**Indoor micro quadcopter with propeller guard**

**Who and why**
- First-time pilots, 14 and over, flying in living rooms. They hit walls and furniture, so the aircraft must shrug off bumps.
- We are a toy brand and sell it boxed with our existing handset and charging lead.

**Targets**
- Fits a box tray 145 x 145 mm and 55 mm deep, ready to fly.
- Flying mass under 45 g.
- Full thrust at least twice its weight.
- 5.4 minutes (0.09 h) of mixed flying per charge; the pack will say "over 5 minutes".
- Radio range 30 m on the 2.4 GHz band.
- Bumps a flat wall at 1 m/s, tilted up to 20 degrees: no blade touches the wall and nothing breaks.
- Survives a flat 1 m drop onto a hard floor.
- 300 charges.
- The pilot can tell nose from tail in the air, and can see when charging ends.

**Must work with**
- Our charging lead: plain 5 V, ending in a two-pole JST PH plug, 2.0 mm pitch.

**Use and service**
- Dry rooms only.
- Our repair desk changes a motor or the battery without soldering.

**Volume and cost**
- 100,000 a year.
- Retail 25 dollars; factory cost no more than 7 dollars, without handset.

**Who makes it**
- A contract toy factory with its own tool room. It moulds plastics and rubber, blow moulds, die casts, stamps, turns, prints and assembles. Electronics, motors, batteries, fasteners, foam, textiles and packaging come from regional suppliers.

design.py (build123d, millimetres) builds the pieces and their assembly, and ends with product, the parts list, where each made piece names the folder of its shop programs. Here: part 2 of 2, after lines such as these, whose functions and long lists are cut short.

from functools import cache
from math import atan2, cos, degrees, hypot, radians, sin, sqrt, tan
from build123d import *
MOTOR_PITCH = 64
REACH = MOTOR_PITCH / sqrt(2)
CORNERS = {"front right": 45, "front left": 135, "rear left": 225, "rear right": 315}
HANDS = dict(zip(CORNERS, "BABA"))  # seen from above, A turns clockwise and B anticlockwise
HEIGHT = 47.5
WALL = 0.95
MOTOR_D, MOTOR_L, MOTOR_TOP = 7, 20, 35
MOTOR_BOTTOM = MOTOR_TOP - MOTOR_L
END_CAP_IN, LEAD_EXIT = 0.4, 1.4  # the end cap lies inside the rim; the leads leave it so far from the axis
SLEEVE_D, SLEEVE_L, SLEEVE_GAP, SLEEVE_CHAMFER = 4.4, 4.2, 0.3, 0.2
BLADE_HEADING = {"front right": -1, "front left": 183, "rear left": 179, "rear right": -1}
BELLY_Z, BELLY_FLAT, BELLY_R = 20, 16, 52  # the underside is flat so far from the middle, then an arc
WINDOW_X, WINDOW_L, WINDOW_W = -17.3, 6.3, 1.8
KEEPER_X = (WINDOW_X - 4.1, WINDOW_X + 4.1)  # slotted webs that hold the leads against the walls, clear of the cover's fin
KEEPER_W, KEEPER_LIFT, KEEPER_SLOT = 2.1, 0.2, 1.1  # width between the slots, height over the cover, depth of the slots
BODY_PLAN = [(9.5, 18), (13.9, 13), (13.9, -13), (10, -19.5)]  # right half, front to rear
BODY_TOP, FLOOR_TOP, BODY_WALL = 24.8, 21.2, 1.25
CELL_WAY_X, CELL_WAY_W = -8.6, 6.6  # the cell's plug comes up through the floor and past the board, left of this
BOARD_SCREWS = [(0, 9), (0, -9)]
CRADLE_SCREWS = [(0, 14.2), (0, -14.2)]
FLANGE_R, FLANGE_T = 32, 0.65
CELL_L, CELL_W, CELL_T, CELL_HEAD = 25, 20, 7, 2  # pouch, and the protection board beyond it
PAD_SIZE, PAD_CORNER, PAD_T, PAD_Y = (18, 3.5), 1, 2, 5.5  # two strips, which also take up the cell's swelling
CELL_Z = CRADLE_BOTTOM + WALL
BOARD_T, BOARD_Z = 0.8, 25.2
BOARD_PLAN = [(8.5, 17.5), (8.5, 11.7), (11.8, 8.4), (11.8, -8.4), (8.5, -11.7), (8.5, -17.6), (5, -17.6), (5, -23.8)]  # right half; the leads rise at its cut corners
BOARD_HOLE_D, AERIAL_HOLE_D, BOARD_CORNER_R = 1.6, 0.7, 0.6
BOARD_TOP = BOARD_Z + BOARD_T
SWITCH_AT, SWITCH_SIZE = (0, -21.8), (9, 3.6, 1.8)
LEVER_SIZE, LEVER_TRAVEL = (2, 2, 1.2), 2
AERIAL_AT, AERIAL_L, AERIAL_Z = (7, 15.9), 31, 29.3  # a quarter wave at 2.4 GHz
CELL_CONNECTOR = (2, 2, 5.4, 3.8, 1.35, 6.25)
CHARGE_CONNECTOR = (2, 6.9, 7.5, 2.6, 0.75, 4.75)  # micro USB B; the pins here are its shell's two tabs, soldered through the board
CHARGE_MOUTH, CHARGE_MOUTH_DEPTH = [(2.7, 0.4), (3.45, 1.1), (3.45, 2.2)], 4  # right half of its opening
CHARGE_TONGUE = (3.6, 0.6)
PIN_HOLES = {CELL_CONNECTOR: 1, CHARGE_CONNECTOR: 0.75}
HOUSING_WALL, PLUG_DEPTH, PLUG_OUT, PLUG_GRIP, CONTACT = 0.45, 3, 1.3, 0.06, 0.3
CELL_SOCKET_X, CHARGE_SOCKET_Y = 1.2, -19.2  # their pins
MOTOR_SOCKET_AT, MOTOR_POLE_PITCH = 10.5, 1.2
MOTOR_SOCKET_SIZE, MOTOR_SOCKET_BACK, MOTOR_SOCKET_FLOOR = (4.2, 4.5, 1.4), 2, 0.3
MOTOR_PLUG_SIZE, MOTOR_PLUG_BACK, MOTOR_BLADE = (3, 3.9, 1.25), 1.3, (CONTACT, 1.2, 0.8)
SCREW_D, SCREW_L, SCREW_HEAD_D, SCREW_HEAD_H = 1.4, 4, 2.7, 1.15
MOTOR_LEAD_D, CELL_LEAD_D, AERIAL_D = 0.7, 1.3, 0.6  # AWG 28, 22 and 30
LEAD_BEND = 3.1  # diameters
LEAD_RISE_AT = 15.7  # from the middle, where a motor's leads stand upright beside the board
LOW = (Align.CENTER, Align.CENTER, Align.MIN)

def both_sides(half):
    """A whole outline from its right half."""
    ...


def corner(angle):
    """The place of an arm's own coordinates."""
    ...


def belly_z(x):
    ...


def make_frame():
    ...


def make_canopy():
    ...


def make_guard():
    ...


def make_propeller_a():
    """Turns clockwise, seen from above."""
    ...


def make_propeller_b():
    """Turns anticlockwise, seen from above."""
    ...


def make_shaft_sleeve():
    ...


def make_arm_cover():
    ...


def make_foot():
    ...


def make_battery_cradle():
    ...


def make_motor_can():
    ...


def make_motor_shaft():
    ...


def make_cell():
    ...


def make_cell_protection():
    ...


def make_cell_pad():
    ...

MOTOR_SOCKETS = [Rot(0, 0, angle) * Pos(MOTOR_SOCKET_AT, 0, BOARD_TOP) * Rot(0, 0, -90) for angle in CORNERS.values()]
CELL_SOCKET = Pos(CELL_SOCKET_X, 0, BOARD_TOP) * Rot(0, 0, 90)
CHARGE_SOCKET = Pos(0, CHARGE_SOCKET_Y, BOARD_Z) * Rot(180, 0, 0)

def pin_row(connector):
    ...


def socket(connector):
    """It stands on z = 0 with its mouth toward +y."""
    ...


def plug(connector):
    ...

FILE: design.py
@cache
def make_motor_socket():
    """A tray that is shut at its inner end, which keys the plug."""
    rearmost = (Align.CENTER, Align.MIN, Align.MIN)
    with BuildPart() as housing:
        with Locations((0, -MOTOR_SOCKET_BACK, 0)):
            Box(*MOTOR_SOCKET_SIZE, align=rearmost)
        with Locations((0, -MOTOR_PLUG_BACK, MOTOR_SOCKET_FLOOR)):
            Box(*MOTOR_PLUG_SIZE, align=rearmost, mode=Mode.SUBTRACT)
        with Locations((0, 0, MOTOR_SOCKET_FLOOR)):
            with GridLocations(MOTOR_POLE_PITCH, 0, 2, 1):
                Box(*MOTOR_BLADE, align=LOW)
    return housing.part


@cache
def make_motor_plug():
    width, length, height = MOTOR_PLUG_SIZE
    with BuildPart() as housing:
        with Locations((0, length / 2 - MOTOR_PLUG_BACK, MOTOR_SOCKET_FLOOR)):
            Box(width + PLUG_GRIP, length, height, align=LOW)
        chamfer(housing.edges().filter_by(Axis.Y).group_by(Axis.Z)[0], 0.3)
        with Locations((0, 0, MOTOR_SOCKET_FLOOR)):
            with GridLocations(MOTOR_POLE_PITCH, 0, 2, 1):
                Box(*MOTOR_BLADE, align=LOW, mode=Mode.SUBTRACT)
    return housing.part


@cache
def make_cell_socket():
    return socket(CELL_CONNECTOR)


@cache
def make_cell_plug():
    return plug(CELL_CONNECTOR)


@cache
def make_charge_socket():
    """A steel shell round a tongue, with a tab through the board on each side."""
    width, height, back, mouth = CHARGE_CONNECTOR[2:]
    with BuildPart() as shell:
        with Locations((0, (mouth - back) / 2, 0)):
            Box(width, mouth + back, height, align=LOW)
        with BuildSketch(Plane.XZ.offset(-mouth)):
            Polygon(*both_sides(CHARGE_MOUTH), align=None)
        extrude(amount=CHARGE_MOUTH_DEPTH, mode=Mode.SUBTRACT)
        with Locations((0, mouth - CHARGE_MOUTH_DEPTH / 2 - 0.4, height / 2)):
            Box(CHARGE_TONGUE[0], CHARGE_MOUTH_DEPTH - 0.8, CHARGE_TONGUE[1])
        with Locations(*[(x, 0, -BOARD_T - 0.3) for x in pin_row(CHARGE_CONNECTOR)]):
            Box(CONTACT, CONTACT, BOARD_T + 0.3, align=LOW)
    return shell.part


@cache
def make_switch_body():
    length, width, height = SWITCH_SIZE
    with BuildPart() as body:
        Box(length, width, height, align=LOW)
        with Locations((0, -width / 2, height / 2)):
            Box(LEVER_SIZE[0] + LEVER_TRAVEL, 2, LEVER_SIZE[2] + 0.1, mode=Mode.SUBTRACT)
    return body.part


@cache
def make_switch_lever():
    with BuildPart() as lever:
        with Locations((-LEVER_TRAVEL / 2, -SWITCH_SIZE[1] / 2 + 0.95, SWITCH_SIZE[2] / 2)):
            Box(LEVER_SIZE[0], LEVER_SIZE[1] + 0.95, LEVER_SIZE[2], align=(Align.CENTER, Align.MAX, Align.CENTER))
        chamfer(lever.edges().group_by(Axis.Y)[0], 0.2)
    return lever.part


@cache
def make_flight_board():
    with BuildPart() as board:
        with BuildSketch() as outline:
            Polygon(*both_sides(BOARD_PLAN)[::-1], align=None)
            with Locations((CELL_WAY_X, 0)):
                Rectangle(REACH, CELL_WAY_W, align=(Align.MAX, Align.CENTER), mode=Mode.SUBTRACT)
            fillet(outline.vertices(), BOARD_CORNER_R)
            with Locations(*BOARD_SCREWS):
                Circle(BOARD_HOLE_D / 2, mode=Mode.SUBTRACT)
            for connector, place in ((CELL_CONNECTOR, CELL_SOCKET), (CHARGE_CONNECTOR, CHARGE_SOCKET)):
                with Locations(*[tuple((place * Pos(x, 0)).position)[:2] for x in pin_row(connector)]):
                    Circle(PIN_HOLES[connector] / 2, mode=Mode.SUBTRACT)
            with Locations(AERIAL_AT):
                Circle(AERIAL_HOLE_D / 2, mode=Mode.SUBTRACT)
        extrude(amount=BOARD_T)
    return board.part


@cache
def make_screw():
    with BuildPart() as screw:
        with BuildSketch(Plane.XZ):
            Polygon((0, -SCREW_L), (0.15, -SCREW_L), (SCREW_D / 2, 1.1 - SCREW_L), (SCREW_D / 2, 0), (SCREW_HEAD_D / 2, 0), (SCREW_HEAD_D / 2, SCREW_HEAD_H), (0, SCREW_HEAD_H), align=None)
        revolve(axis=Axis.Z)
        fillet(screw.edges().group_by(Axis.Z)[-1], 0.5)
        with BuildSketch(Plane.XY.offset(SCREW_HEAD_H)):  # cross recess
            Rectangle(1.5, 0.35)
            Rectangle(0.35, 1.5)
        extrude(amount=-0.7, mode=Mode.SUBTRACT)
    return screw.part


def lead(d, finish, place, points):
    """A lead through points (x, y, z, heading) of the given place."""
    turn = Location((0, 0, 0), place.orientation)
    return {"d": d, "finish": finish, "through": [["frame", list((place * Pos(*p[:3])).position), list((turn * Pos(*p[3])).position)] for p in points]}


def motor_leads(place, colours):
    """From the end cap through the cup and the keepers, up past the board's cut corner, and over into the plug.

    The plus lead, whose colour comes first, lies toward -y. The free bow over the board lets the plug lift out of its socket.
    """
    bend, rise_x = LEAD_BEND * MOTOR_LEAD_D, LEAD_RISE_AT - REACH
    plug_x, plug_z = MOTOR_SOCKET_AT + MOTOR_PLUG_SIZE[1] - MOTOR_PLUG_BACK - REACH, BOARD_TOP + MOTOR_SOCKET_FLOOR + MOTOR_PLUG_SIZE[2] / 2
    cap_z, floor_z, above = MOTOR_BOTTOM + END_CAP_IN, BELLY_Z + 0.6, KEEPER_LIFT + KEEPER_SLOT - MOTOR_LEAD_D / 2 - 0.05
    inward, up, down, leads = (-1, 0, 0), (0, 0, 1), (0, 0, -1), []
    for side, colour in zip((-1, 1), colours):
        y, pole = side * LEAD_EXIT, side * MOTOR_POLE_PITCH / 2
        channel = [(x, y, belly_z(x) + above, (-1, 0, belly_z(x - 0.5) - belly_z(x + 0.5))) for x in (-6, KEEPER_X[1], WINDOW_X, KEEPER_X[0])]
        leads.append(lead(MOTOR_LEAD_D, colour, place, [
            (0, y, cap_z, down), (-bend, y, cap_z - bend, inward), *channel, (rise_x + bend, y, floor_z, inward), (rise_x, y, floor_z + bend, up),
            (rise_x, (y + pole) / 2, plug_z - bend, (0, -side * 0.2, 1)), (rise_x - bend, pole, plug_z, inward), (plug_x, pole, plug_z, inward)]))
    return leads


def cell_leads():
    """They rise from the protection board, through the floor and past the board's notch, and bow over into the plug."""
    plug_x, plug_z = CELL_SOCKET_X - CELL_CONNECTOR[5] - PLUG_OUT, BOARD_TOP + CELL_CONNECTOR[3] / 2
    bend, rise_x = LEAD_BEND * CELL_LEAD_D, BODY_WALL - BODY_PLAN[1][0] + CELL_LEAD_D
    return [lead(CELL_LEAD_D, colour, Location(), [
        (-CELL_L / 2, y, CELL_Z + CELL_T - 1, (0.35, 0, 1)), (rise_x, y, plug_z - bend, (0, 0, 1)), (rise_x + bend, y, plug_z, (1, 0, 0)), (plug_x, y, plug_z, (1, 0, 0))])
        for y, colour in zip(pin_row(CELL_CONNECTOR), ("red silicone", "black silicone"))]


def aerial():
    (x, y), rise = AERIAL_AT, AERIAL_Z - BOARD_TOP
    return lead(AERIAL_D, "white pvc", Location(), [(x, y, BOARD_TOP, (0, 0, 1)), (x - 0.5, y - rise, AERIAL_Z, (-0.1, -1, 0)), (x - 2, y + rise * 0.6 - AERIAL_L, AERIAL_Z, (0, -1, 0))])


def copies(name, count=4):
    return [f"{name}-{k + 1}" for k in range(count)]


if __name__ == "__main__":
    ARMS = [corner(angle) for angle in CORNERS.values()]
    ROTOR = {name: Pos(corner(angle).position) * Rot(0, 0, BLADE_HEADING[name]) for name, angle in CORNERS.items()}
    assembly = Compound(children=[
        Location() * make_frame(),  # Frame-1
        Location() * make_canopy(),  # Canopy-1
        Location() * make_guard(),  # Guard-1
        Location() * make_battery_cradle(),  # Battery cradle-1
        *[place * make_arm_cover() for place in ARMS],  # Arm cover
        *[place * make_foot() for place in ARMS[:2]],  # Front foot
        *[place * make_foot() for place in ARMS[2:]],  # Rear foot
        *[place * Pos(0, 0, MOTOR_TOP) * make_motor_can() for place in ARMS[1::2]],  # Motor can A
        *[place * Pos(0, 0, MOTOR_TOP) * make_motor_can() for place in ARMS[::2]],  # Motor can B
        *[place * Pos(0, 0, MOTOR_TOP) * make_motor_shaft() for place in ARMS[1::2]],  # Motor shaft A
        *[place * Pos(0, 0, MOTOR_TOP) * make_motor_shaft() for place in ARMS[::2]],  # Motor shaft B
        *[place * Pos(0, 0, MOTOR_TOP + SLEEVE_GAP) * make_shaft_sleeve() for place in ARMS],  # Shaft sleeve
        ROTOR["front right"] * make_propeller_b(),  # White propeller B-1
        ROTOR["front left"] * make_propeller_a(),  # White propeller A-1
        ROTOR["rear left"] * make_propeller_b(),  # Black propeller B-1
        ROTOR["rear right"] * make_propeller_a(),  # Black propeller A-1
        Pos(0, 0, BOARD_Z) * make_flight_board(),  # Flight board-1
        Pos(*SWITCH_AT, BOARD_TOP) * make_switch_body(),  # Switch body-1
        Pos(*SWITCH_AT, BOARD_TOP) * make_switch_lever(),  # Switch lever-1
        CHARGE_SOCKET * make_charge_socket(),  # Charge socket-1
        *[place * make_motor_socket() for place in MOTOR_SOCKETS],  # Arm socket
        *[place * make_motor_plug() for place in MOTOR_SOCKETS],  # Arm plug
        CELL_SOCKET * make_cell_socket(),  # Cell socket-1
        CELL_SOCKET * make_cell_plug(),  # Cell plug-1
        Pos(0, 0, CELL_Z) * make_cell(),  # Cell-1
        Pos(0, 0, CELL_Z) * make_cell_protection(),  # Cell protection-1
        *[Pos(CELL_HEAD / 2, y, CELL_Z + CELL_T) * make_cell_pad() for y in (PAD_Y, -PAD_Y)],  # Cell pad
        *[Pos(x, y, BOARD_TOP) * make_screw() for x, y in BOARD_SCREWS],  # Screw
        *[Pos(x, y, BELLY_Z - WALL) * Rot(180, 0, 0) * make_screw() for x, y in CRADLE_SCREWS],  # Screw
    ])

    UP, DOWN = [0, 0, 1], [0, 0, -1]
    PROPELLERS = ["White propeller B-1", "White propeller A-1", "Black propeller B-1", "Black propeller A-1"]
    FEET = copies("Front foot", 2) + copies("Rear foot", 2)
    CANS, SHAFTS = ([f"Motor {part} {hand}-{k // 2 + 1}" for k, hand in enumerate(HANDS.values())] for part in ("can", "shaft"))
    SENSE = {name: 1 if hand == "B" else -1 for name, hand in HANDS.items()}  # 1 is anticlockwise from above
    LEAD_COLOURS = {"A": ("red", "blue"), "B": ("white", "black")}  # plus, minus
    MOTOR = {hand: f"coreless motor 7 x 20, shaft 1 x 10, 3.7 V, 48000 rpm, 1.8 A, {way}, {' and '.join(LEAD_COLOURS[hand])} leads"
             for hand, way in (("A", "clockwise"), ("B", "anticlockwise"))}
    CELL = "lithium polymer pouch cell 702025, 3.7 V, 250 mAh, 30C, 27 long with a protection board that has its own thermistor"
    SWITCH = "slide switch SPDT, 9 x 3.6, 2 mm travel, right angle, surface mount"

    def spin(degrees_each, front=1):
        """All four rotors; a slower front pair tips the nose down."""
        return {name: SENSE[name] * degrees_each * (front if "front" in name else 1) for name in CORNERS}

    product = {
        "name": "Micro quadcopter with propeller guard",
        "yearly": 100000,
        "pieces": {
            "Frame": {"folder": "frame", "material": "ABS", "finish": "gloss black plastic"},
            "Canopy": {"folder": "canopy", "material": "ABS", "finish": "gloss black plastic"},
            "Guard": {"folder": "guard", "material": "PA6", "finish": "black plastic"},
            "Battery cradle": {"folder": "battery_cradle", "material": "ABS", "finish": "gloss black plastic"},
            "Arm cover": {"folder": "arm_cover", "material": "PC", "finish": "#f4641e translucent plastic"},
            "Front foot": {"folder": "foot", "material": "silicone", "finish": "black rubber"},
            "Rear foot": {"folder": "foot", "material": "silicone", "finish": "#f4641e rubber"},
            "White propeller A": {"folder": "propeller_a", "material": "PP", "finish": "white plastic"},
            "Black propeller A": {"folder": "propeller_a", "material": "PP", "finish": "#34363a plastic"},
            "White propeller B": {"folder": "propeller_b", "material": "PP", "finish": "white plastic"},
            "Black propeller B": {"folder": "propeller_b", "material": "PP", "finish": "#34363a plastic"},
            "Shaft sleeve": {"folder": "shaft_sleeve", "material": "aluminium 6061-T6", "finish": "aluminium"},
            "Cell pad": {"folder": "cell_pad", "material": "foam", "finish": "black foam"},
            "Flight board": {"folder": "flight_board", "material": "FR4", "finish": "green"},
            **{f"Motor can {hand}": {"bought": name, "material": "steel, nickel plated", "finish": "nickel", "grams": 3.1} for hand, name in MOTOR.items()},
            **{f"Motor shaft {hand}": {"bought": name, "material": "stainless steel", "finish": "steel", "grams": 0.17} for hand, name in MOTOR.items()},
            "Cell": {"bought": CELL, "material": "foil pouch, lithium polymer", "finish": "silver foil", "grams": 6.1},
            "Cell protection": {"bought": CELL, "material": "circuit board under polyimide tape", "finish": "yellow tape", "grams": 0.4},
            "Switch body": {"bought": SWITCH, "material": "zinc steel", "finish": "nickel", "grams": 0.15},
            "Switch lever": {"bought": SWITCH, "material": "PA6", "finish": "#e2c9a0 plastic", "grams": 0.01},
            "Charge socket": {"bought": "connector socket micro USB B, 5 poles, 1.8 A, side entry, tabs through the board, 10000 matings", "material": "steel, nickel plated", "finish": "nickel", "grams": 0.3},
            "Arm socket": {"bought": "connector socket Molex Pico-EZmate 78171-0002, 2 poles, 1.2 mm, 2.5 A", "material": "PA6", "finish": "black plastic", "grams": 0.03},
            "Arm plug": {"bought": "connector plug Molex Pico-EZmate 78172-0002, 2 poles, 1.2 mm, 2.5 A", "material": "PA6", "finish": "white plastic", "grams": 0.03},
            "Cell socket": {"bought": "connector socket BT2.0, 2 poles, 2 mm, 9 A, side entry", "material": "PA6", "finish": "white plastic", "grams": 0.2},
            "Cell plug": {"bought": "connector plug BT2.0, 2 poles, 2 mm, 9 A", "material": "PA6", "finish": "white plastic", "grams": 0.1},
            "Screw": {"bought": "TAPPING 1.4x4"},
        },
        "bodies": {
            "frame": ["Frame-1"],
            **{f"{name} rotor": [SHAFTS[k - 1], f"Shaft sleeve-{k}", PROPELLERS[k - 1]] for k, name in enumerate(CORNERS, 1)},
            "switch lever": ["Switch lever-1"],
        },
        "joins": [
            ["Guard-1", "Frame-1", "press"],
            ["Canopy-1", "Frame-1", "snap"],
            *[[can, "Frame-1", "press"] for can in CANS],  # two sprung fingers and four ribs grip it, between hooks and the cover's ledges
            *[[cover, "Frame-1", "snap"] for cover in copies("Arm cover")],
            *[[foot, cover, "snap"] for foot, cover in zip(FEET, copies("Arm cover"))],
            *[[sleeve, shaft, "glue"] for sleeve, shaft in zip(copies("Shaft sleeve"), SHAFTS)],  # retaining compound
            *[[propeller, shaft, "press"] for propeller, shaft in zip(PROPELLERS, SHAFTS)],
            *[[part, "Flight board-1", "solder"] for part in ["Switch body-1", "Charge socket-1", "Cell socket-1", *copies("Arm socket")]],
            # plugs are held by their sprung contacts and friction locks, and pull out by hand
            *[[male, female, "press"] for male, female in zip([*copies("Arm plug"), "Cell plug-1"], [*copies("Arm socket"), "Cell socket-1"])],
            *[[pad, "Cell-1", "glue"] for pad in copies("Cell pad", 2)],  # self-adhesive
        ],
        "joints": [
            *[{"name": name, "type": "hinge", "on": "frame", "moves": f"{name} rotor", "at": list((ROTOR[name] * Pos(0, 0, MOTOR_TOP)).position), "axis": UP} for name in CORNERS],
            {"name": "power", "type": "slide", "on": "frame", "moves": "switch lever", "at": [*SWITCH_AT, BOARD_TOP + SWITCH_SIZE[2] / 2], "axis": [1, 0, 0],
             "range": [0, LEVER_TRAVEL], "holds_by": ["Switch lever-1", "Switch body-1"]},
        ],
        "stops": [{"joint": "power", "at": at, "between": ["Switch lever-1", "Switch body-1"]} for at in (0, LEVER_TRAVEL)],
        # Direct drive: winding 1.1 ohm, 0.7 mN m per ampere, 1 A continuously. At 3.7 V the propeller holds it to 22000 rpm, 1.8 A and 0.23 N;
        # the hover takes 14300 rpm and 0.76 A
        "drives": [{"joint": name, "by": [can, shaft], "rated": 0.0007, "peak": 0.00126, "speed": 132000, "brake": False} for name, can, shaft in zip(CORNERS, CANS, SHAFTS)],
        "balances": True,
        # Rails
        #   VBAT  3.7 V (4.2 full) from the cell, which gives 7.5 A, by AWG 22 leads and the 9 A plug J1; only the MOSFETs Q6 and Q7, the charger and the switched LEDs hang on it
        #   VSYS  VBAT through Q6, 7.2 A at full throttle and about 2 A in the hover: the motors
        #   VSW   VBAT through Q7, 30 mA: regulator U4 and the divider that measures the cell.
        #         The slide switch SW1 works Q6 and Q7, so it cuts all drives and all drain; so does plugging in the charging lead
        #   VUSB  5 V, 0.21 A, from the USB lead at J6, to the charger U5, which ends at 4.2 V; the arms glow until then
        #   +3V0  3.0 V, 30 mA, from U4: controller U1, six-axis sensor U2, radio U3, the motor MOSFETs' gates
        # Loads
        #   motors front right (B), front left (A), rear left (B), rear right (A): 1.8 A at full throttle, by AWG 28 leads and the 2.5 A plugs J2 to J5,
        #     from the 5 A low-side MOSFETs Q1 to Q4. Blocked, a motor would draw 3.4 A: U1 reads each one's shunt (R16 to R19) in every PWM cycle,
        #     holds it to 1.8 A while it starts or is blocked, and stops it if that lasts 0.5 s
        #   LEDs D5 to D8 under the board, one over each cover's light guide: 7 mA each through Q5 in flight, 1.3 mA through Q8 and U5 while charging
        #   the sensor is on the board (I2C); the aerial is soldered to J7; there are no brakes, encoders or fans
        "cables": [
            *[cable for hand, place in zip(HANDS.values(), ARMS) for cable in motor_leads(place, [f"{colour} pvc" for colour in LEAD_COLOURS[hand]])],
            *cell_leads(),
            aerial(),
        ],
        "order": [
            {"put": ["Frame-1"]},
            # each motor comes with its plug; its leads are pressed into the keepers, and the plug is dropped through the window at the arm's root
            *[{"put": [can, shaft], "from": DOWN, "travel": 35} for can, shaft in zip(CANS, SHAFTS)],
            *[step for k in range(1, 5) for step in (
                {"group": f"cover {k}", "steps": [{"put": [f"Arm cover-{k}"]}, {"put": [FEET[k - 1]], "from": DOWN, "travel": 8}]},
                {"put": [f"@cover {k}"], "from": DOWN, "travel": 15})],
            {"group": "board", "steps": [
                {"put": ["Flight board-1"]},
                {"put": ["Switch body-1", "Switch lever-1"], "from": UP, "travel": 6},
                {"put": ["Cell socket-1", *copies("Arm socket")], "from": UP, "travel": 8},
                {"put": ["Charge socket-1"], "from": DOWN, "travel": 8}]},
            {"put": ["@board"], "from": UP, "travel": 20},  # between the four upright pairs of leads
            {"put": ["Screw-1", "Screw-2"], "from": UP, "travel": 10},
            {"put": copies("Arm plug"), "from": UP, "travel": 4},
            {"group": "battery", "steps": [
                {"put": ["Battery cradle-1"]},
                {"put": ["Cell-1", "Cell protection-1"], "from": UP, "travel": 12},
                {"put": copies("Cell pad", 2), "from": UP, "travel": 6}]},
            {"put": ["@battery"], "from": DOWN, "travel": 22},  # the cell's plug goes ahead on its leads, up through the floor
            {"put": ["Screw-3", "Screw-4"], "from": DOWN, "travel": 14},
            {"put": ["Cell plug-1"], "path": [[-PLUG_DEPTH - 0.3, 0, 0], [0, 0, 5]]},
            {"put": ["Canopy-1"], "from": UP, "travel": 22},
            {"put": ["Guard-1"], "from": UP, "travel": 24},
            {"put": copies("Shaft sleeve"), "from": UP, "travel": 14},  # each rests on a shim until it has cured
            {"put": PROPELLERS, "from": UP, "travel": 12},  # with the foot under each motor backed up
        ],
        "show": [
            {"move": {"power": LEVER_TRAVEL}, "seconds": 0.6},
            {"light": True, "seconds": 0.4},
            {"move": spin(360), "seconds": 1.2},
            {"move": spin(1440), "seconds": 1.4, "steady": True},
            {"move": spin(2880, front=0.875), "seconds": 1.4, "steady": True},
            {"move": spin(3960), "seconds": 1.4, "steady": True},
        ],
        "spec": {
            "size": [MOTOR_PITCH + 2 * FLANGE_R, MOTOR_PITCH + 2 * FLANGE_R, HEIGHT],
            "grams": 39,
            "volts": 3.7, "watts": 9, "run_hours": 0.09,
        },
    }
